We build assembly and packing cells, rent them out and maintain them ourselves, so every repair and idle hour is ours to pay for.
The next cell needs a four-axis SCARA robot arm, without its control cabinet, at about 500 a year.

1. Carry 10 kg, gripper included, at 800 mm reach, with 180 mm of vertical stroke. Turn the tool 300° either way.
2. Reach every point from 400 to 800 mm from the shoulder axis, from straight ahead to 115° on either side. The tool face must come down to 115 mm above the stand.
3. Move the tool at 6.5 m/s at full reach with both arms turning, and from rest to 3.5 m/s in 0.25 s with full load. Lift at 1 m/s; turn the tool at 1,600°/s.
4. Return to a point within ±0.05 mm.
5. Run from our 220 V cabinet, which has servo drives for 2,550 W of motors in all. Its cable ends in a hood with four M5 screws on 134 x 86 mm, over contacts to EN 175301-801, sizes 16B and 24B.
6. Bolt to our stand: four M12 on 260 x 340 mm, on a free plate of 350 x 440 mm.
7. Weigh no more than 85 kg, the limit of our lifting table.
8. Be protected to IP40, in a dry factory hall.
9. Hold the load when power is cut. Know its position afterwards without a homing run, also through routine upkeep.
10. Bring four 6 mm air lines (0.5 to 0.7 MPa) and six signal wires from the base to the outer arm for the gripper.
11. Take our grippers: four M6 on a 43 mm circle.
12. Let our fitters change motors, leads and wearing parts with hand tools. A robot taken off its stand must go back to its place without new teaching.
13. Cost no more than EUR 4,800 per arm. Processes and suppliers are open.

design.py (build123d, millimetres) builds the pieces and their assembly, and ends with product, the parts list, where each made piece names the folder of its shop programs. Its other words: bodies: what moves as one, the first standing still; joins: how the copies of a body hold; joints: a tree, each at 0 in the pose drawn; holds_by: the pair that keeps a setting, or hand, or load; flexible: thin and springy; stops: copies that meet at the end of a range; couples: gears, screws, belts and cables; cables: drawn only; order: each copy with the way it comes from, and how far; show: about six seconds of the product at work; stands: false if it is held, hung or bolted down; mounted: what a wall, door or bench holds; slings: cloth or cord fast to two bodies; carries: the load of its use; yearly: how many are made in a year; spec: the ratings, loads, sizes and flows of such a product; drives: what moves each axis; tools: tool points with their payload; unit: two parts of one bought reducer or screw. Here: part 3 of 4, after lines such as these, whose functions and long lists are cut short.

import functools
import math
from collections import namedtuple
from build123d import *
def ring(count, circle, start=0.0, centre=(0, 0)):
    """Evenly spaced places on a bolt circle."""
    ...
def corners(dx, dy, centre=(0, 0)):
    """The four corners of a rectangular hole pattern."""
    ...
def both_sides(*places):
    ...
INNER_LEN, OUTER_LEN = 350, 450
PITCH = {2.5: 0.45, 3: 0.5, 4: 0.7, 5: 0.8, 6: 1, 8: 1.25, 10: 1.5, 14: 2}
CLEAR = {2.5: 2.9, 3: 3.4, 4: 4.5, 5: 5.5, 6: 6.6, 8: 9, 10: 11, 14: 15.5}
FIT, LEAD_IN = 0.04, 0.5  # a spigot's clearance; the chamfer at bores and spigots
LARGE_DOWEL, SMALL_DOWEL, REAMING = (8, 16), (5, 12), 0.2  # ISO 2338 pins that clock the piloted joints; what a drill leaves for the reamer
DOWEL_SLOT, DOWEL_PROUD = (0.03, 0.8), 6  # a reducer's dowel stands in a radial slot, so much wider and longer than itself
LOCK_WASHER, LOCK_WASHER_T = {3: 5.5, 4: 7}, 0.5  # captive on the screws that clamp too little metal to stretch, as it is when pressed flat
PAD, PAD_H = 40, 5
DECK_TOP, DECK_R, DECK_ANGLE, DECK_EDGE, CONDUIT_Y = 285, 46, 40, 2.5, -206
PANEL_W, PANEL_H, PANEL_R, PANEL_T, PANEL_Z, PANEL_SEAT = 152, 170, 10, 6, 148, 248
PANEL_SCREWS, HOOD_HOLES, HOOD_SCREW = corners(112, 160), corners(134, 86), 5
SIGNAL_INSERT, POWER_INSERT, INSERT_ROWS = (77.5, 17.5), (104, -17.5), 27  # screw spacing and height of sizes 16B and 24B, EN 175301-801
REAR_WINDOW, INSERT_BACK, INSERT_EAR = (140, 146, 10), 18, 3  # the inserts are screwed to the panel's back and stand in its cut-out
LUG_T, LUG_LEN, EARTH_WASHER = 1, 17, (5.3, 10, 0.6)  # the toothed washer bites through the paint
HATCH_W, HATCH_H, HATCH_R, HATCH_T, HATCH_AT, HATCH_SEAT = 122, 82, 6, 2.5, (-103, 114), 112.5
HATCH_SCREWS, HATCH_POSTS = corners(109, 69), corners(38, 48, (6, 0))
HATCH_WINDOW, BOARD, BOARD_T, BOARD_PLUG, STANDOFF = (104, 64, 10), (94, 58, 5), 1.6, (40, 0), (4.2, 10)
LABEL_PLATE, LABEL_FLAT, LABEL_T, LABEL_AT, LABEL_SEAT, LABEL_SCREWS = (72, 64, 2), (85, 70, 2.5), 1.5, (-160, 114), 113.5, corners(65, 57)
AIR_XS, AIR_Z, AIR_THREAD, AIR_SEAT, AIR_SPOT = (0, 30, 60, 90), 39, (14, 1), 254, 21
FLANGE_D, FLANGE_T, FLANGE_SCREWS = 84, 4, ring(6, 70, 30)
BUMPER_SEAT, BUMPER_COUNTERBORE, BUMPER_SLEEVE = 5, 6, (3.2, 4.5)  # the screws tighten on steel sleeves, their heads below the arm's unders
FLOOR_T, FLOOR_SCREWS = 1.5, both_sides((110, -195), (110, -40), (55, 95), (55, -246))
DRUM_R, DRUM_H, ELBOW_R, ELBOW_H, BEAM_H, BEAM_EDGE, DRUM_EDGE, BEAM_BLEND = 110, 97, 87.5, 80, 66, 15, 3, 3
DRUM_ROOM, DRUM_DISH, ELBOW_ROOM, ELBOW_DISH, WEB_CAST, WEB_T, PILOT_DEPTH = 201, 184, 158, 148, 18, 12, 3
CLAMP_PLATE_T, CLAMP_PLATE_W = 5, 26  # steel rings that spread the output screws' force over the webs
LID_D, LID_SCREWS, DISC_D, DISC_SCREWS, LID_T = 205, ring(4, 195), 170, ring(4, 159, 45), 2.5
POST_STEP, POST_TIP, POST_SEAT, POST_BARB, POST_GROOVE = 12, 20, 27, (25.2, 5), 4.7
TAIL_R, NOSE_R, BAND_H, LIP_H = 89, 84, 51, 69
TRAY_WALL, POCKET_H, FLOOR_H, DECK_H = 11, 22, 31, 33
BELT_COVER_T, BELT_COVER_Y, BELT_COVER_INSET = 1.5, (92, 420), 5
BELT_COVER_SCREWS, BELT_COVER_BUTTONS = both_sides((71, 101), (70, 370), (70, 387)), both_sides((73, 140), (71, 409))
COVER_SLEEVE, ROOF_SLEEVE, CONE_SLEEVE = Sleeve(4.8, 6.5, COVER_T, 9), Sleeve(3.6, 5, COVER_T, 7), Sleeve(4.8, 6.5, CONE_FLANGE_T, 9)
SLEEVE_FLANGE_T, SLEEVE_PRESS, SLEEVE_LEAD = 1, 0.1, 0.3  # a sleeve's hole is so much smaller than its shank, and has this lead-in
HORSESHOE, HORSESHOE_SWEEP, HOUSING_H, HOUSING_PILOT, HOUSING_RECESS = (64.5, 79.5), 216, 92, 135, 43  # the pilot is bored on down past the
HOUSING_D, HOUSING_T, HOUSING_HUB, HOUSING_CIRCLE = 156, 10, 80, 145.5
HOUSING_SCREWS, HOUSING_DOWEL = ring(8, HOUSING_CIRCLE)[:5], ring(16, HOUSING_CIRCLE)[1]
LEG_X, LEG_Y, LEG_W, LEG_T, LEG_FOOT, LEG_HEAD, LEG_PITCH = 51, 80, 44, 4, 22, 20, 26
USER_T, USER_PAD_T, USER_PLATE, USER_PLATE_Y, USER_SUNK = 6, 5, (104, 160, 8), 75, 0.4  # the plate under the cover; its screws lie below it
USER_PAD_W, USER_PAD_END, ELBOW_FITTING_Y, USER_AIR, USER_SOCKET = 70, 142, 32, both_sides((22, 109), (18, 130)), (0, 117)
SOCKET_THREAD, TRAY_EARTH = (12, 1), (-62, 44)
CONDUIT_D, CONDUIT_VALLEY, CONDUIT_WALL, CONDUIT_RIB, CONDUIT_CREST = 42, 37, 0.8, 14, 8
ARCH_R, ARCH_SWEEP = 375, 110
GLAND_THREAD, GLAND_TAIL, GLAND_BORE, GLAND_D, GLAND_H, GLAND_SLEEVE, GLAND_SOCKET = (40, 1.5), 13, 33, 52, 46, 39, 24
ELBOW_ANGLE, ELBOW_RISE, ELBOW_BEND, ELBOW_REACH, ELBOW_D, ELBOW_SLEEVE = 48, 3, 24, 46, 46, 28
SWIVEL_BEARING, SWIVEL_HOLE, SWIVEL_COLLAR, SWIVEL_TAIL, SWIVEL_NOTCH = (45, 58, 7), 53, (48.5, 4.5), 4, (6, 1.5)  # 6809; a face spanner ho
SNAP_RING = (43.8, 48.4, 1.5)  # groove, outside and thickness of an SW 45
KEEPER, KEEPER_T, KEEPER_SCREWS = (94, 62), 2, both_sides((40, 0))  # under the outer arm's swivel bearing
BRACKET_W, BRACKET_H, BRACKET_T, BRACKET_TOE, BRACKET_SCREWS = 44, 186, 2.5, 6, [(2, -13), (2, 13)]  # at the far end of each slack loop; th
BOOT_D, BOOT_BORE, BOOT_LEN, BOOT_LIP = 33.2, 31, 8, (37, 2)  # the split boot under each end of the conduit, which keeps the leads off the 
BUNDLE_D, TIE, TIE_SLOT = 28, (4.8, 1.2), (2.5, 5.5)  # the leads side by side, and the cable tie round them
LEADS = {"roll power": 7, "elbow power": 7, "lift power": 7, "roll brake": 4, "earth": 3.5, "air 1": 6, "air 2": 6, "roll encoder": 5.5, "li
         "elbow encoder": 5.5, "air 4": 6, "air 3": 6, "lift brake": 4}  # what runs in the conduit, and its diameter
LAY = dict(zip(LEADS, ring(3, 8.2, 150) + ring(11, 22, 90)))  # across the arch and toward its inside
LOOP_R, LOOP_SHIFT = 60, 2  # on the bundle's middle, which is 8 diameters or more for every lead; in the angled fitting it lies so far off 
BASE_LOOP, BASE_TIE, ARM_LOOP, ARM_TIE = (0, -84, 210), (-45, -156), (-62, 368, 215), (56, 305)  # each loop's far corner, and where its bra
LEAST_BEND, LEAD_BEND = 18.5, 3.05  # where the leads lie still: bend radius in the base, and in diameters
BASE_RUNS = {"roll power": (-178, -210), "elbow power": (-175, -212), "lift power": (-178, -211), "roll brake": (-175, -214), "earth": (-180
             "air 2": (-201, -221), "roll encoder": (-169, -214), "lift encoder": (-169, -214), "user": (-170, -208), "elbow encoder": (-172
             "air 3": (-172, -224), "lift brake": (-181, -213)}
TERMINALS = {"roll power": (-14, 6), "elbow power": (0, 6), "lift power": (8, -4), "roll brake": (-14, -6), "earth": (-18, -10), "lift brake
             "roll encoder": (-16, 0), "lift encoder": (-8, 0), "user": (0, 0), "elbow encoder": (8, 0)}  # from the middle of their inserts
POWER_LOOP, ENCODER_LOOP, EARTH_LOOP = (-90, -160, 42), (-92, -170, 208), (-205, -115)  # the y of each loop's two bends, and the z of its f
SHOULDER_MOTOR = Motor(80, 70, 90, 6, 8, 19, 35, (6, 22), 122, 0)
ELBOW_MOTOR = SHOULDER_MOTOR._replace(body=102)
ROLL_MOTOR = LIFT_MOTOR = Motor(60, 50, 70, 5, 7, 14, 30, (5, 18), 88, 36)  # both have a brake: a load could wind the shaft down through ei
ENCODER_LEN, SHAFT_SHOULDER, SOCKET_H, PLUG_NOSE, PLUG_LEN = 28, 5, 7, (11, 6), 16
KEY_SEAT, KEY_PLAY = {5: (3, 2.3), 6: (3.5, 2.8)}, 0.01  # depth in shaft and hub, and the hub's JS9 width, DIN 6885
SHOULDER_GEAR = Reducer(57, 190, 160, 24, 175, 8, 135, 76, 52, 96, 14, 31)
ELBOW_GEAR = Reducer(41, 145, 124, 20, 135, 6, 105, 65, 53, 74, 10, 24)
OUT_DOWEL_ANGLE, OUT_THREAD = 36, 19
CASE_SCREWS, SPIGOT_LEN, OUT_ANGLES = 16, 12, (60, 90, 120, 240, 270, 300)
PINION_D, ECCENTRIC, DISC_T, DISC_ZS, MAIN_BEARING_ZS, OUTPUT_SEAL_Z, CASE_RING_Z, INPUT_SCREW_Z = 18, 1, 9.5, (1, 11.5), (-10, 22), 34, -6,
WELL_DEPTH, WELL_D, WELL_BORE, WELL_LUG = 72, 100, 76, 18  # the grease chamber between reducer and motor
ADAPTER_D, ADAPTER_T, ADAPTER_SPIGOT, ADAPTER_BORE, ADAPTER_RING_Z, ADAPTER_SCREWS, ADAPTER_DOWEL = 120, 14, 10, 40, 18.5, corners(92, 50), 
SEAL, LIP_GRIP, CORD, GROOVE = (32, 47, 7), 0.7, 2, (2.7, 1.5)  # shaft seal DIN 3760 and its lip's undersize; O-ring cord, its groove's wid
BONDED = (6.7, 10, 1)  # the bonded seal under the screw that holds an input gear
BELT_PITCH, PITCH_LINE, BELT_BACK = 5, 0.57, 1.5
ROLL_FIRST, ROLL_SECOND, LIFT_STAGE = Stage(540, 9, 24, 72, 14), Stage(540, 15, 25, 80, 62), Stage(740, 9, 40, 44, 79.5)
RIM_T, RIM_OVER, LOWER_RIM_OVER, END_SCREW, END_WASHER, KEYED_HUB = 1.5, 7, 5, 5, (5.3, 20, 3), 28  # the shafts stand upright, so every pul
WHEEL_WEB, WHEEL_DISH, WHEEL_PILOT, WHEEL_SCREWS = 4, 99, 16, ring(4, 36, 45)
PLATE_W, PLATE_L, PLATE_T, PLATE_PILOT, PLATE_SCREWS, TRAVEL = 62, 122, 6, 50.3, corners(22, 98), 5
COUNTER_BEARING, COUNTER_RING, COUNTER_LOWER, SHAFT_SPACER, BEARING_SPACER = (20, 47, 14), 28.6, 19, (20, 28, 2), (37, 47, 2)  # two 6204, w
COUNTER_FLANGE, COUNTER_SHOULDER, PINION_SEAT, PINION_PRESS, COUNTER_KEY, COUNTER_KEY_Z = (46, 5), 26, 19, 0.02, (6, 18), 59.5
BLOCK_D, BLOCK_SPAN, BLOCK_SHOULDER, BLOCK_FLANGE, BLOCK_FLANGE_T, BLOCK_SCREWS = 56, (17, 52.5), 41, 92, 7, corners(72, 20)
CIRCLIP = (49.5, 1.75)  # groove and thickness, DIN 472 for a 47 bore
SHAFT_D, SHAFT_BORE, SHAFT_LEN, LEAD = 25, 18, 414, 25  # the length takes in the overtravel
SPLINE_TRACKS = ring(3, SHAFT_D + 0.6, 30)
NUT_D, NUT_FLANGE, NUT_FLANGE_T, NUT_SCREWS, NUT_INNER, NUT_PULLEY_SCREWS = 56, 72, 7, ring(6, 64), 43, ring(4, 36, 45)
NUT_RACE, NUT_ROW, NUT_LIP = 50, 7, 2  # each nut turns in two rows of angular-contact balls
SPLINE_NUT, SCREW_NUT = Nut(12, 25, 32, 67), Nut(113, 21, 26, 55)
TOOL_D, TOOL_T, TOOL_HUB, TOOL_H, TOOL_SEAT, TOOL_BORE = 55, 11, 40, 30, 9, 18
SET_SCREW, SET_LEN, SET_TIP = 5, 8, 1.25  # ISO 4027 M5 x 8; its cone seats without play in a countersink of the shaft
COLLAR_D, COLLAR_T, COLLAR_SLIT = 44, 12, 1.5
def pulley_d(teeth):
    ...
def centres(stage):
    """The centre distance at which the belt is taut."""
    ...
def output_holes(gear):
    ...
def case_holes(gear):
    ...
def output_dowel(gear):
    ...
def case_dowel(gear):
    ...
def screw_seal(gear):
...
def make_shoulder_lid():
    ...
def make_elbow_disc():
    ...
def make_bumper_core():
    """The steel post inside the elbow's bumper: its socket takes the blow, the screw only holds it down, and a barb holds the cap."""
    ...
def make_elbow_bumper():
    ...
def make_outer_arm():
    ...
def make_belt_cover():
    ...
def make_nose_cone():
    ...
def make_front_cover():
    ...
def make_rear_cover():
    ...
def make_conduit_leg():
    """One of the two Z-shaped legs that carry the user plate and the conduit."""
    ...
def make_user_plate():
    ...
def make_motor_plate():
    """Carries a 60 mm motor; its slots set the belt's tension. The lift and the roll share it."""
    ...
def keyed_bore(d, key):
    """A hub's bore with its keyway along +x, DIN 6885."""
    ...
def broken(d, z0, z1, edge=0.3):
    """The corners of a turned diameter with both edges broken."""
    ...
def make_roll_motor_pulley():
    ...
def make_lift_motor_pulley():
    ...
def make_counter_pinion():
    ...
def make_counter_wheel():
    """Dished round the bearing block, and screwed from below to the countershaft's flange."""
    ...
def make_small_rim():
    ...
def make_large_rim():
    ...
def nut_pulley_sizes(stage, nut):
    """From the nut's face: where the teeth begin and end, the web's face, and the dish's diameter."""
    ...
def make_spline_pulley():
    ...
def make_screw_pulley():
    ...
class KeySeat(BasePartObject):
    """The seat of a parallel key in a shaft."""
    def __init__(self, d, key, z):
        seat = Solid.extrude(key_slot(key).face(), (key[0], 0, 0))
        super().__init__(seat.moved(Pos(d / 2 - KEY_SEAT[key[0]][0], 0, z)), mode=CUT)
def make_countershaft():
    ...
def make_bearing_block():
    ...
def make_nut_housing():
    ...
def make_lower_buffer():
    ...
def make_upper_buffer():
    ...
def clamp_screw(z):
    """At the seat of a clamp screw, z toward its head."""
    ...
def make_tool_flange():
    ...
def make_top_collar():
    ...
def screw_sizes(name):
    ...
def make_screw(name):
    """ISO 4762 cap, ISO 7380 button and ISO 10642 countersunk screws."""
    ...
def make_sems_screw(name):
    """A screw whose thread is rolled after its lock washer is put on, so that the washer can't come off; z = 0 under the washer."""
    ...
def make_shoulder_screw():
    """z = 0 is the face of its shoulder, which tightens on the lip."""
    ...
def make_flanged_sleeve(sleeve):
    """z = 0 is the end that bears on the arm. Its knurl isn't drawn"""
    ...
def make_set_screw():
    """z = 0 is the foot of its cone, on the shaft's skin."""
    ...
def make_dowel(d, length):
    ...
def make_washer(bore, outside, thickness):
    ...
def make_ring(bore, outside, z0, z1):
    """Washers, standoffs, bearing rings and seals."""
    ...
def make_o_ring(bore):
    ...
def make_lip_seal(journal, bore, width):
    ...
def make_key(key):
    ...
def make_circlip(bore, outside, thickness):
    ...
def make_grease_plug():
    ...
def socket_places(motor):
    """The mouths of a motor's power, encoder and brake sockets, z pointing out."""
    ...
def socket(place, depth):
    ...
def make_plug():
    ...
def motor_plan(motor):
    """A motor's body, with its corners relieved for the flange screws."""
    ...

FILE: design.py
def make_motor_case(motor):
    with BuildPart() as case:
        extrude(rounded(motor.frame, motor.frame, 5), -motor.flange)
        extrude(motor_plan(motor), -motor.body)
        Round(motor.pilot - FIT, 0, 3)
        with at(motor_holes(motor)):
            Round(CLEAR[motor.screw], -motor.flange, 0, CUT)
        add(socket(socket_places(motor)[0], SOCKET_H + 1))
        Round(motor.frame - 10, 8 - motor.body, -12, CUT)
        Round(motor.shaft + 3.06, -12, 3, CUT)
        Round(12.06, -motor.body, 0, CUT)
    return case.part


def make_stator(motor):
    bore, ends = 0.55 * motor.frame, (14 - motor.body, -18)
    with BuildPart() as stator:
        revolve(half_section([(bore, ends[0] + 8), (bore + 4, ends[0]), (motor.frame - 16, ends[0]), (motor.frame - 10, ends[0] + 8),
                              (motor.frame - 10, ends[1] - 8), (motor.frame - 16, ends[1]), (bore + 4, ends[1]), (bore, ends[1] - 8)]), Axis.Z)
    return stator.part


def make_rotor(motor):
    d, drum, tail, back = motor.shaft - FIT / 2, 0.55 * motor.frame - 1, -motor.body - motor.brake - 12, 8.1 - motor.body
    with BuildPart() as rotor:
        revolve(half_section([(0, tail), (12, tail), (12, back), (20, back), (20, back + 14), (drum, back + 14), (drum, -26), (motor.shaft + 8, -26), (motor.shaft + 8, -12.1),
                              (motor.shaft + 3, -12.1), (motor.shaft + 3, SHAFT_SHOULDER), (d, SHAFT_SHOULDER), *broken(d, 0, motor.shaft_len, LEAD_IN)[2:], (0, motor.shaft_len)]), Axis.Z)
        KeySeat(motor.shaft, motor.key, key_height(motor))
        Round(motor.screw, motor.shaft_len - 15, motor.shaft_len, CUT)
    return rotor.part


def key_height(motor):
    return (SHAFT_SHOULDER + motor.shaft_len) / 2


def key_place(motor):
    return Pos(motor.shaft / 2 - KEY_SEAT[motor.key[0]][0], 0, key_height(motor))


def make_brake(motor):
    with BuildPart() as brake:
        Prism(motor_plan(motor), -motor.body - motor.brake, -motor.body)
        add(socket(socket_places(motor)[2], SOCKET_H + 1))
        Round(13, -motor.body - motor.brake, -motor.body, CUT)
    return brake.part


def make_encoder(motor):
    top = -motor.body - motor.brake
    with BuildPart() as encoder:
        Round(motor.frame - 4, top - ENCODER_LEN, top)
        fillet(encoder.edges().sort_by(Axis.Z)[0], 3)
        add(socket(socket_places(motor)[1], SOCKET_H + 11))
        Round(13, top - 13, top, CUT)
    return encoder.part


def reducer_bore(gear):
    return gear.pilot - 16


def seal_bore(gear):
    return gear.pilot - 9


def make_reducer_case(gear):
    d, bore, top = gear.pilot - FIT, reducer_bore(gear), gear.height - 9
    groove = [(d, CASE_RING_Z - GROOVE[0] / 2), (gear.pilot - 2 * GROOVE[1], CASE_RING_Z - GROOVE[0] / 2), (gear.pilot - 2 * GROOVE[1], CASE_RING_Z + GROOVE[0] / 2), (d, CASE_RING_Z + GROOVE[0] / 2)]
    with BuildPart() as case:
        revolve(half_section([(bore, -SPIGOT_LEN), (d - 2, -SPIGOT_LEN), (d, 1 - SPIGOT_LEN), *groove, (d, 0), (gear.flange, 0), (gear.flange, gear.flange_t), (d, gear.flange_t), (d, top),
                              (seal_bore(gear), top), (seal_bore(gear), OUTPUT_SEAL_Z), (bore, OUTPUT_SEAL_Z), (bore, 22), (bore - 8, 22), (bore - 8, 0), (bore, 0)]), Axis.Z)
        with at(case_holes(gear)):
            Round(CLEAR[gear.screw], 0, gear.flange_t, CUT)
        with Locations(case_dowel(gear)):
            Round(SMALL_DOWEL[0], 0, SMALL_DOWEL[1] - DOWEL_PROUD, CUT)
    return case.part


def spur_d(gear):
    return 2 * gear.crank - PINION_D - 0.6


def carrier_ring_d(gear):
    return gear.carrier - 12


def case_ring_d(gear):
    return gear.pilot - 2 * GROOVE[1]


def face_ring_place(gear):
    return Pos(0, 0, gear.height - GROOVE[1] / 2)


def make_reducer_carrier(gear):
    """Two flanges, joined by four pillars that pass through the cycloid discs."""
    journal, d, tail = reducer_bore(gear) - 24.06, gear.carrier - FIT, gear.height - gear.length
    with BuildPart() as carrier:
        Turned([(22, tail), (journal + 8, tail), (journal + 8, 1.9 - SPIGOT_LEN), (journal, 1.9 - SPIGOT_LEN), (journal, 0), (22, 0)])
        with at(pillars(gear)):
            Round(2 * gear.out_screw - 6, 0, 22)
        Turned([(22, 22), (journal, 22), (journal, 32.1), (d, 32.1), (d, gear.height - 1), (d - 2, gear.height), (22, gear.height)])
        with at(both_sides((gear.crank, 0))):
            Round(spur_d(gear) + 2, gear.height - 13, gear.height, CUT)
            Round(14, -SPIGOT_LEN + 3, gear.height, CUT)
        with at(output_holes(gear), gear.height):
            Round(gear.out_screw, -OUT_THREAD, 0, CUT)
        with at([output_dowel(gear)], gear.height):
            Round(LARGE_DOWEL[0], DOWEL_PROUD - LARGE_DOWEL[1], 0, CUT)
        Turned([(carrier_ring_d(gear) + CORD + k * GROOVE[0], gear.height - z * GROOVE[1]) for k, z in ((-1, 0), (1, 0), (1, 1), (-1, 1))], CUT)
    return carrier.part


def pillars(gear):
    return [ring(1, gear.out_circle - 6, a)[0] for a in (60, 120, 240, 300)]


def make_reducer_crank(gear):
    """A crank with its two eccentrics and its spur gear."""
    with BuildPart() as crank:
        Round(14, -SPIGOT_LEN + 3, gear.height - 3)
        Round(spur_d(gear), gear.height - 12, gear.height - 4)
        for side, z in zip((1, -1), DISC_ZS):
            with Locations((0, side * ECCENTRIC)):
                Round(20, z, z + DISC_T)
    return crank.part


def make_cycloid_disc(gear):
    with BuildPart() as disc:
        with BuildSketch():
            Circle(reducer_bore(gear) / 2 - 4.5 - ECCENTRIC)
            Circle(12, mode=CUT)
            with Locations(*both_sides((gear.crank, 0))):
                Circle(10, mode=CUT)
            with Locations(*pillars(gear)):
                Circle(gear.out_screw - 2.5 + ECCENTRIC, mode=CUT)
        extrude(amount=DISC_T)
    return disc.part


def make_input_gear(gear):
    """Keyed to the motor's shaft, it reaches through the reducer to the cranks' spur gears."""
    motor, top = SHOULDER_MOTOR, WELL_DEPTH + ADAPTER_T + gear.height - 3
    with BuildPart() as pinion:
        revolve(half_section([(CLEAR[6], SHAFT_SHOULDER), (SEAL[0] - 2, SHAFT_SHOULDER), (SEAL[0], SHAFT_SHOULDER + 2), (SEAL[0], 42), (20, 48), (20, top - 11), (PINION_D, top - 11), (PINION_D, top),
                              (11, top), (11, INPUT_SCREW_Z), (CLEAR[6], INPUT_SCREW_Z)]), Axis.Z)
        Prism(keyed_bore(motor.shaft, motor.key[0]), SHAFT_SHOULDER, motor.shaft_len + 0.5, CUT)
    return pinion.part


def make_belt(stage):
    """A toothed belt from the small pulley along +y, drawn by its back; its teeth, 2.1 high, lie in the pulleys' gaps"""
    small, large = pulley_d(stage.small) / 2, pulley_d(stage.large) / 2
    with BuildPart() as belt:
        with BuildSketch():
            add(hull(small + BELT_BACK, large + BELT_BACK, centres(stage)))
            add(hull(small, large, centres(stage)), mode=CUT)
        extrude(amount=stage.width / 2, both=True)
    return belt.part


def belt_place(stage, small, large):
    return OUTER * Pos(*small, stage.height) * Rot(0, 0, math.degrees(math.atan2(small[0] - large[0], large[1] - small[1])))


def make_shaft():
    """Its supplier sinks the set screws' two seats. It has three straight ball tracks and a helical one of 25 lead; only the straight ones are drawn"""
    with BuildPart() as shaft:
        revolve(half_section([(SHAFT_BORE, 0), *broken(SHAFT_D - FIT / 2, 0, SHAFT_LEN, LEAD_IN), (SHAFT_BORE, SHAFT_LEN)]), Axis.Z)
        with at(SPLINE_TRACKS):
            Round(3.06, 0, SHAFT_LEN, CUT)
        with Locations(Pos(0, 0, -TOOL_SEAT) * FLANGE_POINT, Pos(0, 0, SHAFT_LEN - COLLAR_T) * COLLAR_POINT):
            Turned([(0, -SET_SCREW / 2), (SET_SCREW, 0), (0, 0)], CUT)
    return shaft.part


def make_nut_ring(nut):
    """The flanged outer ring of a rotary nut's bearing; z runs from its seat toward the pulley."""
    d, bore = NUT_D - FIT, NUT_RACE - 3
    with BuildPart() as outer:
        revolve(half_section([(bore, -NUT_FLANGE_T), (NUT_FLANGE, -NUT_FLANGE_T), (NUT_FLANGE, 0), (d, 0), (d, nut.ring - 1), (d - 2, nut.ring), (bore, nut.ring),
                              (bore, nut.ring - NUT_LIP), (NUT_RACE, nut.ring - NUT_LIP), (NUT_RACE, NUT_LIP - NUT_FLANGE_T), (bore, NUT_LIP - NUT_FLANGE_T)]), Axis.Z)
        with at(NUT_SCREWS):
            Round(CLEAR[4], -NUT_FLANGE_T, 0, CUT)
    return outer.part


def nut_rows(nut):
    """Where the two rows of a nut's bearing begin."""
    return NUT_LIP - NUT_FLANGE_T, nut.ring - NUT_LIP - NUT_ROW


def make_nut(nut):
    d, rib, low, high = NUT_INNER - FIT, NUT_INNER + 3, nut_rows(nut)[0] + NUT_ROW + FIT, nut_rows(nut)[1] - FIT
    with BuildPart() as inner:
        revolve(half_section([(SHAFT_D + FIT, nut.face - nut.length), (d, nut.face - nut.length), (d, low), (rib, low), (rib, high), (d, high), (d, nut.face), (SHAFT_D + FIT, nut.face)]), Axis.Z)
        with at(NUT_PULLEY_SCREWS, nut.face):
            Round(5, -12, 0, CUT)
        if nut is SPLINE_NUT:  # the rows of balls in the shaft's straight tracks
            with at(SPLINE_TRACKS):
                Round(3, nut.face - nut.length + 5, nut.face - 14)
    return inner.part


def make_air_fitting():
    """A bulkhead union for 6 mm tube; z = 0 is its hexagon's seat."""
    d = AIR_THREAD[0]
    with BuildPart() as union:
        extrude(hexagon(17), 5)
        Turned([(0, -17), (11, -17), (11, -14), (d, -14), (d, 5), (13, 5), (13, 13), (9, 13), (9, 15), (12, 15), (12, 17), (0, 17)])
        Round(6, 4, 17, CUT)
        Round(6, -17, -4, CUT)
        Round(4, -4, 4, CUT)
    return union.part


def make_user_socket():
    with BuildPart() as body:
        extrude(hexagon(15), 3)
        Round(SOCKET_THREAD[0], -15, 12)
        Round(9, -15, -8, CUT)
    return body.part


def insert_back(insert):
    """The middle of an insert's terminal face."""
    return INSERT_SEAT * Pos(0, insert[1], -INSERT_BACK)


def make_insert(insert, columns, rows):
    """A heavy-duty connector's insert, z = 0 at the back of its ears."""
    with BuildPart() as body:
        extrude(rounded(insert[0] + 7, INSERT_ROWS + 7, 2), INSERT_EAR)
        Prism(rounded(insert[0] - 11, INSERT_ROWS + 3, 3), INSERT_EAR, 14)
        Prism(rounded(insert[0] - 13, INSERT_ROWS - 2, 2), -INSERT_BACK, 0)
        with at(corners(insert[0], INSERT_ROWS)):
            Round(CLEAR[3], 0, INSERT_EAR, CUT)
        with GridLocations((insert[0] - 14) / columns, INSERT_ROWS / (rows + 0.5), columns, rows):
            Round(2.5, 6, 14, CUT)
    return body.part


def make_earth_lug():
    with BuildPart() as lug:
        with BuildSketch():
            Circle(5)
            Rectangle(10, 5, align=(Align.MIN, Align.CENTER))
            Circle(5.3 / 2, mode=CUT)
        extrude(amount=LUG_T)
        with Locations((LUG_LEN - 4, 0, 2.5)):
            Box(8, 5, 5)
    return lug.part


def conduit_socket(length):
    """The sleeve that takes the conduit's end, with its locking clip; z = 0 at its mouth."""
    ridge = CONDUIT_CREST + 2 - GLAND_SOCKET
    with BuildSketch() as clip:
        Circle(GLAND_D / 2 + 2)
        Circle(GLAND_D / 2 - 1, mode=CUT)
        Rectangle(GLAND_D + 4, 30, mode=Mode.INTERSECT)
    with BuildPart() as sleeve:
        Turned([(GLAND_BORE, -length), (GLAND_D, -length), (GLAND_D, -1), (GLAND_D - 2, 0), (CONDUIT_D + 0.2, 0), (CONDUIT_D + 0.2, ridge + 2), (CONDUIT_D - 1.2, ridge + 0.5), (CONDUIT_D - 1.2, ridge - 1),
                (CONDUIT_D + 0.2, ridge - 1), (CONDUIT_D + 0.2, -GLAND_SOCKET), (GLAND_BORE, -GLAND_SOCKET)])
        Prism(clip.sketch, -9, -4)
        Prism(clip.sketch, -26, -14)
    return sleeve.part


def make_straight_gland():
    with BuildPart() as gland:
        extrude(hexagon(48), GLAND_H - GLAND_SLEEVE)
        Round(GLAND_THREAD[0], -GLAND_TAIL, 0)
        Round(GLAND_BORE, -GLAND_TAIL, GLAND_H, CUT)
        with Locations((0, 0, GLAND_H)):
            add(conduit_socket(GLAND_SLEEVE))
    return gland.part


def elbow_body(d, tail):
    """A round bar along the angled fitting's bend, from below its seat up to its sleeve."""
    with BuildPart() as body:
        Round(d, -tail, ELBOW_RISE)
        with BuildSketch(Plane.XY.offset(ELBOW_RISE)):
            Circle(d / 2)
        revolve(axis=Axis((0, -ELBOW_BEND, ELBOW_RISE), (1, 0, 0)), revolution_arc=ELBOW_ANGLE)
        with Locations(ELBOW_MOUTH):
            Round(d, -ELBOW_REACH, -ELBOW_SLEEVE)
    return body.part


def make_elbow_gland():
    with BuildPart() as gland:
        add(elbow_body(ELBOW_D, 0))
        Round(GLAND_D + 2, 0, ELBOW_RISE)
        Round(GLAND_THREAD[0], -GLAND_TAIL, 0)
        add(elbow_body(GLAND_BORE, GLAND_TAIL), mode=CUT)
        with Locations(ELBOW_MOUTH):
            add(conduit_socket(ELBOW_SLEEVE))
    return gland.part


def conduit_path(foot, depth):
    """From a place on the base's swivel axis straight up, over the arch, and through a tighter bend to a depth in the angled fitting."""
    head = ARM_GLAND * ELBOW_MOUTH
    start, end = foot.position, (head * Pos(0, 0, -depth)).position
    sweep, last = math.radians(ARCH_SWEEP), math.radians(180 - ELBOW_ANGLE)
    tighter = (head.position.Y - start.Y - ARCH_R * (1 - math.cos(sweep))) / (math.cos(sweep) - math.cos(last))
    spring = head.position.Z - ARCH_R * math.sin(sweep) - tighter * (math.sin(last) - math.sin(sweep))
    with BuildLine() as line:
        rise = Line(start, (0, start.Y, spring))
        arch = TangentArc(rise @ 1, (0, start.Y + ARCH_R * (1 - math.cos(sweep)), spring + ARCH_R * math.sin(sweep)), tangent=rise % 1)
        TangentArc(arch @ 1, head.position, tangent=arch % 1)
        Line(head.position, end)
    return line.wire()


def make_harness():
    """The leads and air tubes from boot to boot. They pass both with 1.5 of play all round; only the ties beyond the slack loops hold them."""
    foot, (lip, lip_t) = BOOTS[0] * Pos(0, 0, -BOOT_LEN), BOOT_LIP
    path = conduit_path(foot, GLAND_SOCKET + BOOT_LEN)
    with BuildPart() as harness:
        with BuildSketch(Plane(foot)):
            for name, d in LEADS.items():
                with Locations(LAY[name]):
                    Circle(d / 2)
        sweep(path=path)
        with Locations(*BOOTS):
            Turned([(BOOT_BORE, lip_t), (lip, lip_t), (lip, 0), (BOOT_D, 0), (BOOT_D, -BOOT_LEN), (BOOT_BORE, -BOOT_LEN)])
    return harness.part


def make_cable_tie():
    """Drawn tight round the bundle and through a bracket's two slots."""
    (width, thickness), r = TIE, BUNDLE_D / 2
    with BuildPart() as tie:
        with BuildSketch(Plane.XY.rotated((0, 0, 180))):
            add(d_shape(r + thickness, r + BRACKET_T + thickness, thickness))
            add(d_shape(r, r + BRACKET_T, 0.1), mode=CUT)
        extrude(amount=width / 2, both=True)
        with Locations((0, r + BRACKET_T, 0)):
            Box(width + 3, width, width + 2, align=(Align.CENTER, Align.MIN, Align.CENTER))
    return tie.part


def make_conduit():
    """A corrugated polyamide conduit as it stands between its two fittings."""
    path = conduit_path(BOOTS[0], GLAND_SOCKET)
    ribs = round((path.length - CONDUIT_CREST) / CONDUIT_RIB)
    pitch = (path.length - CONDUIT_CREST) / ribs
    rib = [(0, CONDUIT_D), (CONDUIT_CREST, CONDUIT_D), (CONDUIT_CREST + 0.8, CONDUIT_VALLEY), (pitch - 0.8, CONDUIT_VALLEY)]
    stations = [((k * pitch + s) / path.length, d) for k in range(ribs + 1) for s, d in rib][:-2]
    planes = [(Plane(path @ min(t, 1), x_dir=(1, 0, 0), z_dir=path % min(t, 1)), d) for t, d in stations]
    outside, inside = ([Edge.make_circle(d / 2 - wall, plane) for plane, d in planes] for wall in (0, CONDUIT_WALL))
    skin = [Face.make_surface_from_curves(a, b) for circles in (outside, inside) for a, b in zip(circles, circles[1:])]
    with BuildPart() as conduit:
        add(Solid(Shell(skin + [Face(Wire(outside[k]), [Wire(inside[k])]) for k in (0, -1)])).fix())
    return conduit.part


# ---------------------------------------------------------------- assembly

MOTORS = [(ARM_MOTORS[0], SHOULDER_MOTOR), (ARM_MOTORS[1], ELBOW_MOTOR), (ROLL, ROLL_MOTOR), (LIFT, LIFT_MOTOR)]
NUT_BEARINGS = [seat * Pos(0, 0, z) for seat, nut in ((SPLINE_SEAT, SPLINE_NUT), (SCREW_SEAT, SCREW_NUT)) for z in nut_rows(nut)]
PLUGS = [seat * place for seat, motor in MOTORS for place in socket_places(motor)[:3 if motor.brake else 2]]
LOCKED = ("Floor screw", "Bracket screw", "Keeper screw", "Belt cover screw", "Belt cover button", "Cone screw", "Cover screw", "Roof screw")  # these come with a captive lock washer


def on_top(sleeve, seats):
    """Where the screws bear on their sleeves' flanges."""
    return [seat * Pos(0, 0, sleeve.length + SLEEVE_FLANGE_T) for seat in seats]


# Screws of the reducers, nuts, pulleys and clamps are grade 12.9, and go in with medium-strength thread locker.
# The clamp screws take 4.5 N m on a degreased shaft, which holds 45 N m; the set screws take 4 N m.
# The end screws take 5 N m; their button heads clear the belt cover, and their washers reach past the pulleys' bores.
SCREWS = {  # name: (standard part, the places of its copies)
    "Floor screw": ("ISO7380 M4x10", [Pos(x, y, PAD_H - FLOOR_T) * FLIP for x, y in FLOOR_SCREWS]),
    "Panel screw": ("ISO10642 M4x16", [PANEL * Pos(x, y, PANEL_T) for x, y in PANEL_SCREWS]),
    "Insert screw": ("ISO4762 M3x6", [INSERT_SEAT * Pos(x, y) * FLIP for x, y in INSERT_HOLES]),
    "Hatch screw": ("ISO10642 M3x10", [HATCH * Pos(x, y, HATCH_T) for x, y in HATCH_SCREWS]),
    "Board screw": ("ISO4762 M3x8", [HATCH * Pos(x, y, HATCH_T - STANDOFF[1] - BOARD_T) * FLIP for x, y in HATCH_POSTS]),
    "Label screw": ("ISO7380 M2.5x6", [LABEL * Pos(x, y, LABEL_T) for x, y in LABEL_SCREWS]),
    "Flange screw": ("ISO10642 M4x12", [SWIVELS[0] * Pos(x, y, FLANGE_T) for x, y in FLANGE_SCREWS]),
    "Bracket screw": ("ISO4762 M4x10", [place * Pos(x, y, BRACKET_T) for place in BRACKETS for x, y in BRACKET_SCREWS]),
    "Keeper screw": ("ISO4762 M4x8", [KEEPER_SEAT * Pos(x, y, KEEPER_T) for x, y in KEEPER_SCREWS]),
    "Bumper screw": ("ISO4762 M3x12", [place * Pos(0, 0, BUMPER_SEAT) for place in BUMPER_HOLES]),
    "Earth screw": ("ISO4762 M5x10", [place * Pos(0, 0, LUG_T) for place in EARTH_LUGS]),
    "Shoulder case screw": ("ISO4762 M8x40", [SHOULDER * Pos(x, y, SHOULDER_GEAR.flange_t) for x, y in case_holes(SHOULDER_GEAR)]),
    "Shoulder output screw": ("ISO4762 M14x35", [place * Pos(0, 0, WEB_T + CLAMP_PLATE_T) for place in SHOULDER_HOLES]),
    "Elbow case screw": ("ISO4762 M6x30", [ELBOW * Pos(x, y, ELBOW_GEAR.flange_t) for x, y in case_holes(ELBOW_GEAR)]),
    "Elbow output screw": ("ISO4762 M10x35", [place * Pos(0, 0, WEB_T + CLAMP_PLATE_T) for place in ELBOW_HOLES]),
    "Adapter screw": ("ISO4762 M6x25", [seat * Pos(x, y) * FLIP for seat in ARM_MOTORS for x, y in ADAPTER_SCREWS]),
    "Motor screw": ("ISO4762 M6x20", [seat * Pos(x, y, -SHOULDER_MOTOR.flange) * FLIP for seat in ARM_MOTORS for x, y in motor_holes(SHOULDER_MOTOR)]),

    "Input screw": ("ISO4762 M6x20", [place * Pos(0, 0, BONDED[2]) for place in INPUT_HEADS]),
    "Lid screw": ("ISO10642 M3x8", [INNER * place * Pos(x, y, height) for place, _, _, screws, height in INNER_ARM_ENDS for x, y in screws]),
    "Post screw": ("ISO4762 M8x80", [POST * Pos(0, 0, POST_SEAT)]),
    "Belt cover screw": ("ISO4762 M4x10", [OUTER * Pos(x, y, -BELT_COVER_T) * FLIP for x, y in BELT_COVER_SCREWS]),
    "Belt cover button": ("ISO7380 M4x10", [OUTER * Pos(x, y, -BELT_COVER_T) * FLIP for x, y in BELT_COVER_BUTTONS]),
    "Cone screw": ("ISO4762 M4x12", on_top(CONE_SLEEVE, CONE_SEATS)),
    "Nut screw": ("ISO4762 M4x16", [seat * Pos(x, y, -NUT_FLANGE_T) * FLIP for seat in (SPLINE_SEAT, SCREW_SEAT) for x, y in NUT_SCREWS]),
    "Spline pulley screw": ("ISO4762 M5x25", [SPLINE_FACE * Pos(x, y, nut_pulley_sizes(ROLL_SECOND, SPLINE_NUT)[2]) for x, y in NUT_PULLEY_SCREWS]),
    "Screw pulley screw": ("ISO4762 M5x16", [SCREW_FACE * Pos(x, y, nut_pulley_sizes(LIFT_STAGE, SCREW_NUT)[2]) for x, y in NUT_PULLEY_SCREWS]),
    "Housing screw": ("ISO4762 M5x20", [QUILL * Pos(x, y, HOUSING_H + HOUSING_T) for x, y in HOUSING_SCREWS]),
    "Small motor screw": ("ISO4762 M5x12", [seat * Pos(x, y, -ROLL_MOTOR.flange) * FLIP for seat in (ROLL, LIFT) for x, y in motor_holes(ROLL_MOTOR)]),
    "Slot screw": ("ISO4762 M5x16", [place * Pos(0, 0, 1) for place in SLOT_WASHERS]),
    "Wheel screw": ("ISO4762 M4x8", [COUNTERSHAFT * Pos(x, y, WHEEL_FOOT) * FLIP for x, y in WHEEL_SCREWS]),
    "End screw": ("ISO7380 M5x16", [place * Pos(0, 0, RIM_T + END_WASHER[2]) for place in RIMS]),
    "Leg screw": ("ISO4762 M5x12", [OUTER * Pos(x, y, DECK_H + LEG_T) for x, y in LEG_FOOT_SCREWS]),
    "User plate screw": ("ISO10642 M4x10", [OUTER * Pos(x, y, USER_H - USER_SUNK) for x, y in LEG_HEAD_SCREWS]),
    "Cover screw": ("ISO7380 M4x12", on_top(COVER_SLEEVE, COVER_SEATS)),
    "Roof screw": ("ISO7380 M3x10", on_top(ROOF_SLEEVE, ROOF_SEATS)),
    "Clamp screw": ("ISO4762 M4x12", [TOOL * clamp_screw(CLAMP_Z), COLLAR * clamp_screw(COLLAR_T / 2)]),
}


def screws(name):
    standard, places = SCREWS[name]
    return copies(make_sems_screw(standard) if name in LOCKED else make_screw(standard), places)


def copies(part, places):
    return [place * part for place in places]


def reducer_places(seat, gear):
    """Where a reducer's main bearings, discs and cranks lie."""
    return ([seat * Pos(0, 0, z) for z in MAIN_BEARING_ZS], [seat * Pos(0, side * ECCENTRIC, z) for side, z in zip((1, -1), DISC_ZS)], [seat * Pos(side * gear.crank, 0) for side in (1, -1)])


def main_bearing(gear):
    return make_ring(reducer_bore(gear) - 24, reducer_bore(gear), 0, 10)


def output_seal_width(gear):
    return gear.height - 10 - OUTPUT_SEAL_Z


def output_seal(gear):
    return make_lip_seal(gear.carrier, seal_bore(gear), output_seal_width(gear))


def output_seal_place(gear):
    """Its back is outside, and its lip faces the grease."""
    return Pos(0, 0, OUTPUT_SEAL_Z + output_seal_width(gear)) * FLIP


if __name__ == "__main__":
    shoulder_bearings, shoulder_discs, shoulder_cranks = reducer_places(SHOULDER, SHOULDER_GEAR)
    elbow_bearings, elbow_discs, elbow_cranks = reducer_places(ELBOW, ELBOW_GEAR)
    shoulder_motor, elbow_motor = ARM_MOTORS
    bearings = [COUNTERSHAFT * Pos(0, 0, z) for z in (COUNTER_LOWER, COUNTER_UPPER)]
    swivel_bearings = [place * Pos(0, 0, -SWIVEL_BEARING[2]) for place in SWIVELS]
    assembly = Compound(children=[
        Location() * make_base(),  # Base-1
        Pos(0, 0, PAD_H - FLOOR_T) * make_floor_cover(),  # Floor cover-1
        PANEL * make_rear_panel(),  # Rear panel-1
        INSERT_SEAT * Pos(0, SIGNAL_INSERT[1]) * make_insert(SIGNAL_INSERT, 10, 4),  # Signal insert-1
        INSERT_SEAT * Pos(0, POWER_INSERT[1]) * make_insert(POWER_INSERT, 12, 2),  # Power insert-1
        HATCH * make_hatch(),  # Hatch-1
        *copies(make_ring(3, STANDOFF[0], 0, STANDOFF[1]), [HATCH * Pos(x, y, HATCH_T) * FLIP for x, y in HATCH_POSTS]),  # Standoff
        BATTERY_BOARD * make_battery_board(),  # Battery board-1
        LABEL * make_rating_plate(),  # Rating plate-1
        *copies(make_air_fitting(), AIR_PORTS + USER_PORTS),  # Air fitting
        *copies(make_grease_plug(), [BASE_PLUG, OUTER * ELBOW_PLUG, *WEBS]),  # Grease plug
        *copies(make_earth_lug(), EARTH_LUGS),  # Earth lug
        *copies(make_washer(*EARTH_WASHER), EARTH_SEATS),  # Earth washer
        *copies(make_shoulder_bumper(), BUMPERS),  # Shoulder bumper
        *copies(make_washer(*BUMPER_SLEEVE, BUMPER_SEAT), BUMPER_HOLES),  # Bumper sleeve
        SWIVELS[0] * make_conduit_flange(),  # Conduit flange-1
        BASE_GLAND * make_straight_gland(),  # Straight gland-1
        ARM_GLAND * make_elbow_gland(),  # Elbow gland-1
        *copies(make_swivel_sleeve(), SWIVELS),  # Swivel sleeve
        *copies(make_ring(SWIVEL_BEARING[0], SWIVEL_COLLAR[0] + 0.5, 0, SWIVEL_BEARING[2]), swivel_bearings),  # Swivel inner ring
        *copies(make_ring(SWIVEL_COLLAR[0] + 0.6, SWIVEL_BEARING[1], 0, SWIVEL_BEARING[2]), swivel_bearings),  # Swivel outer ring
        *copies(make_circlip(*SNAP_RING), [place * Pos(0, 0, snap_groove()[0] + 0.05) for place in SWIVELS]),  # Snap ring
        KEEPER_SEAT * make_bearing_keeper(),  # Bearing keeper-1
        *copies(make_cable_bracket(), BRACKETS),  # Cable bracket
        *copies(make_cable_tie(), TIES),  # Cable tie
        Location() * make_conduit(),  # Conduit-1
        Location() * make_harness(),  # Harness-1
        *copies(make_motor_adapter(), ARM_MOTORS),  # Motor adapter
        *copies(make_lip_seal(*SEAL), [seat * Pos(0, 0, ADAPTER_T + ADAPTER_SPIGOT - SEAL[2]) for seat in ARM_MOTORS]),  # Shaft seal
        *copies(make_o_ring(ADAPTER_RING), [seat * Pos(0, 0, ADAPTER_RING_Z) for seat in ARM_MOTORS]),  # Adapter O-ring
        *copies(make_key(SHOULDER_MOTOR.key), [seat * key_place(SHOULDER_MOTOR) for seat in ARM_MOTORS]),  # Large key
        shoulder_motor * make_motor_case(SHOULDER_MOTOR),  # Shoulder motor case-1
        shoulder_motor * make_stator(SHOULDER_MOTOR),  # Shoulder stator-1
        shoulder_motor * make_rotor(SHOULDER_MOTOR),  # Shoulder rotor-1
        shoulder_motor * make_encoder(SHOULDER_MOTOR),  # Shoulder encoder-1
        shoulder_motor * make_input_gear(SHOULDER_GEAR),  # Shoulder input gear-1
        SHOULDER * make_reducer_case(SHOULDER_GEAR),  # Shoulder reducer case-1
        SHOULDER * make_reducer_carrier(SHOULDER_GEAR),  # Shoulder carrier-1
        *copies(main_bearing(SHOULDER_GEAR), shoulder_bearings),  # Shoulder main bearing
        *copies(make_cycloid_disc(SHOULDER_GEAR), shoulder_discs),  # Shoulder cycloid disc
        *copies(make_reducer_crank(SHOULDER_GEAR), shoulder_cranks),  # Shoulder crank
        SHOULDER * output_seal_place(SHOULDER_GEAR) * output_seal(SHOULDER_GEAR),  # Shoulder output seal-1
        SHOULDER * Pos(0, 0, CASE_RING_Z) * make_o_ring(case_ring_d(SHOULDER_GEAR)),  # Shoulder case O-ring-1
        SHOULDER * face_ring_place(SHOULDER_GEAR) * make_o_ring(carrier_ring_d(SHOULDER_GEAR)),  # Shoulder face O-ring-1
        INNER * make_inner_arm(),  # Inner arm-1
        INNER * Pos(0, 0, DRUM_H - LID_T) * make_shoulder_lid(),  # Shoulder lid-1
        INNER * Pos(0, INNER_LEN, LID_T) * FLIP * make_elbow_disc(),  # Elbow disc-1
        POST * make_elbow_bumper(),  # Elbow bumper-1
        POST * make_bumper_core(),  # Bumper core-1
        WEBS[0] * make_shoulder_clamp_plate(),  # Shoulder clamp plate-1
        WEBS[1] * make_elbow_clamp_plate(),  # Elbow clamp plate-1
        *copies(make_o_ring(screw_seal(SHOULDER_GEAR)), [place * Pos(0, 0, GROOVE[1] / 2) for place in SHOULDER_HOLES]),  # Shoulder screw seal
        *copies(make_o_ring(screw_seal(ELBOW_GEAR)), [place * Pos(0, 0, GROOVE[1] / 2) for place in ELBOW_HOLES]),  # Elbow screw seal
        *copies(make_washer(*BONDED), INPUT_HEADS),  # Input screw seal
        *copies(make_dowel(*LARGE_DOWEL), LARGE_DOWELS),  # Large dowel
        *copies(make_dowel(*SMALL_DOWEL), SMALL_DOWELS),  # Small dowel
        elbow_motor * make_motor_case(ELBOW_MOTOR),  # Elbow motor case-1
        elbow_motor * make_stator(ELBOW_MOTOR),  # Elbow stator-1
        elbow_motor * make_rotor(ELBOW_MOTOR),  # Elbow rotor-1
        elbow_motor * make_encoder(ELBOW_MOTOR),  # Elbow encoder-1
        elbow_motor * make_input_gear(ELBOW_GEAR),  # Elbow input gear-1
        ELBOW * make_reducer_case(ELBOW_GEAR),  # Elbow reducer case-1
        ELBOW * make_reducer_carrier(ELBOW_GEAR),  # Elbow carrier-1
        *copies(main_bearing(ELBOW_GEAR), elbow_bearings),  # Elbow main bearing
        *copies(make_cycloid_disc(ELBOW_GEAR), elbow_discs),  # Elbow cycloid disc
        *copies(make_reducer_crank(ELBOW_GEAR), elbow_cranks),  # Elbow crank
        ELBOW * output_seal_place(ELBOW_GEAR) * output_seal(ELBOW_GEAR),  # Elbow output seal-1
        ELBOW * Pos(0, 0, CASE_RING_Z) * make_o_ring(case_ring_d(ELBOW_GEAR)),  # Elbow case O-ring-1
        ELBOW * face_ring_place(ELBOW_GEAR) * make_o_ring(carrier_ring_d(ELBOW_GEAR)),  # Elbow face O-ring-1
        OUTER * make_outer_arm(),  # Outer arm-1
        OUTER * Pos(0, 0, -BELT_COVER_T) * make_belt_cover(),  # Belt cover-1
        QUILL * FLIP * make_nose_cone(),  # Nose cone-1
        OUTER * Pos(0, 0, BAND_H) * make_front_cover(),  # Front cover-1
        OUTER * Pos(0, 0, BAND_H) * make_rear_cover(),  # Rear cover-1
        *copies(make_conduit_leg(), [OUTER * Pos(side * LEG_X, LEG_Y, DECK_H) * Rot(0, 0, 90 - 90 * side) for side in (1, -1)]),  # Conduit leg
        OUTER * Pos(0, 0, USER_H) * make_user_plate(),  # User plate-1
        USER_OUTLET * make_user_socket(),  # User socket-1
        *copies(make_motor_plate(), [seat * FLIP * Pos(0, 0, -PLATE_T) for seat in (ROLL, LIFT)]),  # Motor plate
        ROLL * make_motor_case(ROLL_MOTOR),  # Roll motor case-1
        ROLL * make_stator(ROLL_MOTOR),  # Roll stator-1
        ROLL * make_rotor(ROLL_MOTOR),  # Roll rotor-1
        ROLL * make_brake(ROLL_MOTOR),  # Roll brake-1
        ROLL * make_encoder(ROLL_MOTOR),  # Roll encoder-1
        ROLL * ON_SHAFT * make_roll_motor_pulley(),  # Roll motor pulley-1
        LIFT * make_motor_case(LIFT_MOTOR),  # Lift motor case-1
        LIFT * make_stator(LIFT_MOTOR),  # Lift stator-1
        LIFT * make_rotor(LIFT_MOTOR),  # Lift rotor-1
        LIFT * make_brake(LIFT_MOTOR),  # Lift brake-1
        LIFT * make_encoder(LIFT_MOTOR),  # Lift encoder-1
        LIFT * ON_SHAFT * make_lift_motor_pulley(),  # Lift motor pulley-1
        *copies(make_key(ROLL_MOTOR.key), [seat * key_place(ROLL_MOTOR) for seat in (ROLL, LIFT)]),  # Small key
        *copies(make_small_rim(), RIMS[:2]),  # Small rim
        RIMS[2] * make_large_rim(),  # Large rim-1
        *copies(make_washer(*END_WASHER), [place * Pos(0, 0, RIM_T) for place in RIMS]),  # End washer
        COUNTERSHAFT * make_bearing_block(),  # Bearing block-1
        *copies(make_ring(COUNTER_BEARING[0], COUNTER_RING, 0, COUNTER_BEARING[2]), bearings),  # Bearing inner ring
        *copies(make_ring(COUNTER_RING + 0.1, COUNTER_BEARING[1], 0, COUNTER_BEARING[2]), bearings),  # Bearing outer ring
        COUNTERSHAFT * Pos(0, 0, CIRCLIP_Z + 0.05) * make_circlip(BLOCK_SHOULDER, *CIRCLIP),  # Circlip-1
        bearings[0] * Pos(0, 0, COUNTER_BEARING[2]) * make_washer(*BEARING_SPACER),  # Bearing spacer-1
        bearings[0] * Pos(0, 0, COUNTER_BEARING[2]) * make_washer(*SHAFT_SPACER),  # Shaft spacer-1
        COUNTERSHAFT * make_countershaft(),  # Countershaft-1
        COUNTERSHAFT * Pos(PINION_SEAT / 2 - KEY_SEAT[COUNTER_KEY[0]][0], 0, COUNTER_KEY_Z) * make_key(COUNTER_KEY),  # Short key-1
        COUNTERSHAFT * Pos(0, 0, WHEEL_FOOT) * make_counter_wheel(),  # Counter wheel-1
        COUNTERSHAFT * Pos(0, 0, PINION_TOP) * Rot(180, 0, 0) * make_counter_pinion(),  # Counter pinion-1
        belt_place(ROLL_FIRST, ROLL_AT, COUNTER) * make_belt(ROLL_FIRST),  # First roll belt-1
        belt_place(ROLL_SECOND, COUNTER, NOSE) * make_belt(ROLL_SECOND),  # Second roll belt-1
        belt_place(LIFT_STAGE, LIFT_AT, NOSE) * make_belt(LIFT_STAGE),  # Lift belt-1
        SPLINE_SEAT * make_nut_ring(SPLINE_NUT),  # Spline nut ring-1
        SPLINE_SEAT * make_nut(SPLINE_NUT),  # Spline nut-1
        *copies(make_ring(NUT_INNER, NUT_RACE, 0, NUT_ROW), NUT_BEARINGS),  # Nut bearing
        SPLINE_FACE * make_spline_pulley(),  # Spline pulley-1
        QUILL * Pos(0, 0, SPLINE_END) * FLIP * make_lower_buffer(),  # Lower buffer-1
        QUILL * Pos(0, 0, HOUSING_H) * make_nut_housing(),  # Nut housing-1
        SCREW_SEAT * make_nut_ring(SCREW_NUT),  # Screw nut ring-1
        SCREW_SEAT * make_nut(SCREW_NUT),  # Screw nut-1
        SCREW_FACE * make_screw_pulley(),  # Screw pulley-1
        QUILL * Pos(0, 0, SCREW_END) * make_upper_buffer(),  # Upper buffer-1
        TOOL * Pos(0, 0, TOOL_SEAT) * make_shaft(),  # Shaft-1
        TOOL * make_tool_flange(),  # Tool flange-1
        COLLAR * make_top_collar(),  # Top collar-1
        *copies(make_plug(), PLUGS),  # Motor plug
        *copies(make_washer(5.3, 10, 1), SLOT_WASHERS),  # Washer
        *copies(make_flanged_sleeve(COVER_SLEEVE), COVER_SEATS),  # Cover sleeve
        *copies(make_flanged_sleeve(ROOF_SLEEVE), ROOF_SEATS),  # Roof sleeve
        *copies(make_flanged_sleeve(CONE_SLEEVE), CONE_SEATS),  # Cone sleeve
        *screws("Floor screw"),  # Floor screw
        *screws("Panel screw"),  # Panel screw
        *screws("Insert screw"),  # Insert screw
        *screws("Hatch screw"),  # Hatch screw
        *screws("Board screw"),  # Board screw
        *screws("Label screw"),  # Label screw
        *screws("Flange screw"),  # Flange screw
        *screws("Bracket screw"),  # Bracket screw
        *screws("Keeper screw"),  # Keeper screw
        *screws("Bumper screw"),  # Bumper screw
        *screws("Earth screw"),  # Earth screw
        *screws("Shoulder case screw"),  # Shoulder case screw
        *screws("Shoulder output screw"),  # Shoulder output screw
        *screws("Elbow case screw"),  # Elbow case screw
        *screws("Elbow output screw"),  # Elbow output screw
        *screws("Adapter screw"),  # Adapter screw
        *screws("Motor screw"),  # Motor screw
        *screws("Input screw"),  # Input screw
        *screws("Lid screw"),  # Lid screw
        *screws("Post screw"),  # Post screw
        *screws("Belt cover screw"),  # Belt cover screw
        *screws("Belt cover button"),  # Belt cover button
        *screws("Cone screw"),  # Cone screw
        *screws("Nut screw"),  # Nut screw
        *screws("Spline pulley screw"),  # Spline pulley screw
        *screws("Screw pulley screw"),  # Screw pulley screw
        *screws("Housing screw"),  # Housing screw
        *screws("Small motor screw"),  # Small motor screw
        *screws("Slot screw"),  # Slot screw
        *screws("Wheel screw"),  # Wheel screw
        *screws("End screw"),  # End screw
        *screws("Leg screw"),  # Leg screw
        *screws("User plate screw"),  # User plate screw
        *screws("Cover screw"),  # Cover screw
        *copies(make_shoulder_screw(), SLIDE_SEATS),  # Black cover screw
        *screws("Roof screw"),  # Roof screw
        *screws("Clamp screw"),  # Clamp screw
        *copies(make_set_screw(), [TOOL * FLANGE_POINT, COLLAR * COLLAR_POINT]),  # Set screw
    ])

# ---------------------------------------------------------------- product


def named(name, *numbers):
    """The names of a piece's copies: the first and last number, or every copy of a screw."""
    first, last = numbers if len(numbers) == 2 else (1, numbers[0] if numbers else len(SCREWS[name][1]))
    return [f"{name}-{k}" for k in range(first, last + 1)]


def made(name, material, finish):
    return {name: {"folder": name.lower().replace(" ", "_"), "material": material, "finish": finish}}


def bought(what, finish, material, grams, threads=()):
    return {"bought": what, "finish": finish, "material": material, "grams": grams, **({"threads": list(threads)} if threads else {})}


def thread(d, z0, z1, places=((0, 0),), pitch=None, male=False):
    return [{"male": male, "d": d, "pitch": pitch or PITCH[d], "from": [x, y, z0], "to": [x, y, z1]} for x, y in places]


def bought_screw(name):
    standard, finish = SCREWS[name][0], "blackened steel" if name.startswith(("Roof", "Label")) else "zinc steel"
    if name not in LOCKED:
        return {"bought": standard, "finish": finish}
    kind, d, length = screw_sizes(standard)
    what = f"SEMS screw {kind} M{d:g}x{length:g} with captive ribbed conical lock washer {LOCK_WASHER[d]:g} x {LOCK_WASHER_T:g}"
    return bought(what, finish, "steel", round(make_sems_screw(standard).volume * STEEL_DENSITY, 1), thread(d, 0, LOCK_WASHER_T - length, male=True))


def servo(name, what, motor, grams):
    parts = {f"{name} motor case": bought(what, "black paint", "aluminium", grams[0]),
             f"{name} stator": bought(what, "copper", "steel", grams[1]),
             f"{name} rotor": bought(what, "steel", "steel", grams[2], thread(motor.screw, motor.shaft_len, motor.shaft_len - 15)),
             f"{name} encoder": bought(what, "dark grey plastic", "PA6", grams[3])}
    return parts | ({f"{name} brake": bought(what, "grey paint", "steel", grams[4])} if motor.brake else {})


def reducer(name, what, gear, grams):
    parts = ("reducer case", "carrier", "main bearing", "cycloid disc", "crank", "input gear")
    threads = {"carrier": thread(gear.out_screw, gear.height, gear.height - OUT_THREAD, output_holes(gear))}
    return {**{f"{name} {part}": bought(what, "steel", "steel", g, threads.get(part, ())) for part, g in zip(parts, grams)},
            f"{name} output seal": bought(what, "black rubber", "rubber NBR", 20),
            f"{name} case O-ring": {"bought": f"ORING {case_ring_d(gear):g}x{CORD}"},
            f"{name} face O-ring": {"bought": f"ORING {carrier_ring_d(gear):g}x{CORD}"},
            f"{name} screw seal": {"bought": f"ORING {screw_seal(gear):g}x{CORD}"}}


def motor_parts(name):
    return [f"{name} {part}-1" for part in ("motor case", "stator", "encoder") + ("brake",) * (name in ("Roll", "Lift"))]


def fixed_parts(name):
    return [f"{name} reducer case-1", f"{name} output seal-1", *named(f"{name} main bearing", 2)]


def output_parts(name):
    return [f"{name} carrier-1", *named(f"{name} cycloid disc", 2), *named(f"{name} crank", 2)]


def put(names, way=None, travel=40):
    return {"put": [names] if isinstance(names, str) else names, **({"from": list(way), "travel": travel} if way else {})}


def laid_in(name, how):
    return {"put": [name], "in_place": how}


def spot(place):
    return [round(v, 2) for v in place.position]


def way(place, sign=1):
    return [round(sign * v, 4) for v in Plane(place).z_dir]


def spindle(name, on, place):
    return {"name": name, "type": "hinge", "on": on, "moves": name, "at": spot(place), "axis": UP}

def arm_motor_steps(name, k, out):
    """An arm motor with its adapter, seals and input gear; out is the way that its shaft points."""
    back = [-v for v in out]
    return [put(f"Motor adapter-{k}"), put(f"Shaft seal-{k}", out), laid_in(f"Adapter O-ring-{k}", "opened"),
            {"group": f"{name.lower()} servo", "steps": [put(motor_parts(name) + [f"{name} rotor-1"]), put(f"Large key-{k}", (1, 0, 0), 15)]},
            put(f"@{name.lower()} servo", back, 60), put(named("Motor screw", 4 * k - 3, 4 * k), back, 160),
            put(f"{name} input gear-1", out, 50), put(f"Input screw seal-{k}", out, 110), put(f"Input screw-{k}", out, 130)]


def belt_motor_steps(name, k, rim_copy, screw):
    """A 60 mm motor on its plate, with its pulley."""
    return [put(motor_parts(name) + [f"{name} rotor-1"]), put(f"Small key-{k}", (1, 0, 0), 15), put(f"Motor plate-{k}", DOWN, 50), put(named("Small motor screw", 4 * k - 3, 4 * k), UP, 170),
            put(f"{name} motor pulley-1", DOWN), put(rim_copy, DOWN), put(f"End washer-{screw}", DOWN), put(f"End screw-{screw}", DOWN)]


def swivel_parts(k):
    return [f"Swivel sleeve-{k}", f"Swivel inner ring-{k}", f"Snap ring-{k}"]


def swivel_group(k):
    return {"group": f"swivel {k}", "steps": [put(f"Swivel sleeve-{k}"), put([f"Swivel inner ring-{k}", f"Swivel outer ring-{k}"], DOWN), put(f"Snap ring-{k}", DOWN)]}


def with_sleeves(name):
    """A moulding gets its sleeves on the bench, before it comes to the arm."""
    return {"group": name.lower(), "steps": [put(f"{name}-1"), *[put(sleeve, way(seat), 10) for sleeve, seat in SLEEVES[name]]]}


def arms_at(shoulder, elbow):
    fitting = Rot(0, 0, shoulder) * Pos(0, INNER_LEN) * Rot(0, 0, elbow) * Pos(0, ELBOW_FITTING_Y)
    arch = round(math.degrees(math.atan2(-fitting.position.X, fitting.position.Y - CONDUIT_Y)), 1) + 0.0
    return {"shoulder": shoulder, "elbow": elbow, "base swivel": arch, "arm swivel": round(arch - shoulder - elbow, 1)}


def rounded_way(radius, *bends):
    """Places and headings along straight runs whose corners are rounded to a radius."""
    bends = [Vector(*bend) for bend in bends]
    runs = [(b - a).normalized() for a, b in zip(bends, bends[1:])]
    points = [(bends[0], runs[0])]
    for bend, into, out in zip(bends[1:], runs, runs[1:]):
        half = math.radians(into.get_angle(out)) / 2
        reach, bulge = radius * math.tan(half), radius / math.cos(half) - radius
        points += [(bend - into * reach, into), (bend + (out - into).normalized() * bulge, (into + out).normalized()), (bend + out * reach, out)]
    return points + [(bends[-1], runs[-1])]


def cable(body, d, colour, points):
    return {"d": d, "finish": f"{colour} rubber", "through": [[body, [round(v, 2) for v in place], [round(v, 3) for v in heading]] for place, heading in points]}


def slack_loop(boot, lay, drop, far, tie):
    """One lead from its place in a boot, down from the drop, out to the far corner and round to the tie; it keeps its place in the bundle."""
    start = boot * Pos(0, 0, -BOOT_LEN)
    middle = rounded_way(LOOP_R, start.position, *drop, far, (tie.position.X, far[1], tie.position.Z), tie.position)
    beside, points = (start * Pos(*lay)).position - start.position, []
    for (_, before), (place, heading) in zip(middle[:1] + middle, middle):
        beside -= (before + heading) * (beside.dot(heading) / (1 + before.dot(heading)))
        points.append((place + beside, heading))
    return points


def run_on(loop, radius, run, end, upward=False):
    """A lead's slack loop, and its fixed run from the tie to its end."""
    tied, (first, *corners, last) = loop[-1][0], run
    return loop[:-1] + rounded_way(radius, tied, (tied.X, first, tied.Z), *corners, (*end[:2], last) if upward else (end[0], last, end[2]), end)


def colour_of(name):
    return next((colour for word, colour in (("power", "orange"), ("air", "blue"), ("earth", "green"), ("encoder", "black")) if word in name), "grey")


def plug_end(k):
    """Where a lead enters a motor's plug."""
    return spot(PLUGS[k] * Pos(0, 0, PLUG_LEN))


def terminal(insert, x, z=0.0):
    return spot(insert_back(insert) * Pos(x, z))


def base_cables():
    """From the lower boot through the loop and its tie to the inserts and unions, and the base's own leads. The hatch comes out with everything connected, and so does the panel once the tie is cut."""
    cables = []
    for name, d in LEADS.items():
        if name.startswith("air"):
            end = spot(AIR_PORTS[int(name[-1]) - 1] * Pos(0, 0, -10))
        else:
            end = terminal(SIGNAL_INSERT if name.endswith(("encoder", "user")) else POWER_INSERT, *TERMINALS[name])
        loop = slack_loop(BOOTS[0], LAY[name], [(0, CONDUIT_Y, BASE_LOOP[2])], BASE_LOOP, TIES[0])
        cables.append(cable("base", d, colour_of(name), run_on(loop, max(LEAST_BEND, LEAD_BEND * d), BASE_RUNS[name], end)))
    power, encoder, cells, lug = plug_end(0), plug_end(1), spot(BATTERY_BOARD * Pos(*BOARD_PLUG, BOARD_T + 7)), spot(EARTH_LUGS[0] * Pos(LUG_LEN, 0, 2.5))
    power_end, encoder_end = terminal(POWER_INSERT, 26), terminal(SIGNAL_INSERT, 22)
    (dip, rise, low), (climb, fall, high) = POWER_LOOP, ENCODER_LOOP
    own = [(8, "orange", [power, (power[0], dip, power[2]), (power[0], dip, low), (power_end[0], rise, low)], power_end, rise),
           (5.5, "black", [encoder, (encoder[0], climb, encoder[2]), (encoder_end[0], climb, high)], encoder_end, fall),
           (4, "red", [cells, (65, *cells[1:]), (65, -70, 114), (65, -70, 180)], terminal(SIGNAL_INSERT, 29), -130),
           (3.5, "green", [lug, (lug[0], EARTH_LOOP[0], lug[2])], terminal(POWER_INSERT, 38), EARTH_LOOP[1])]
    return cables + [cable("base", d, colour, rounded_way(max(LEAST_BEND, LEAD_BEND * d), *bends, (end[0], y, end[2]), end)) for d, colour, bends, end, y in own]
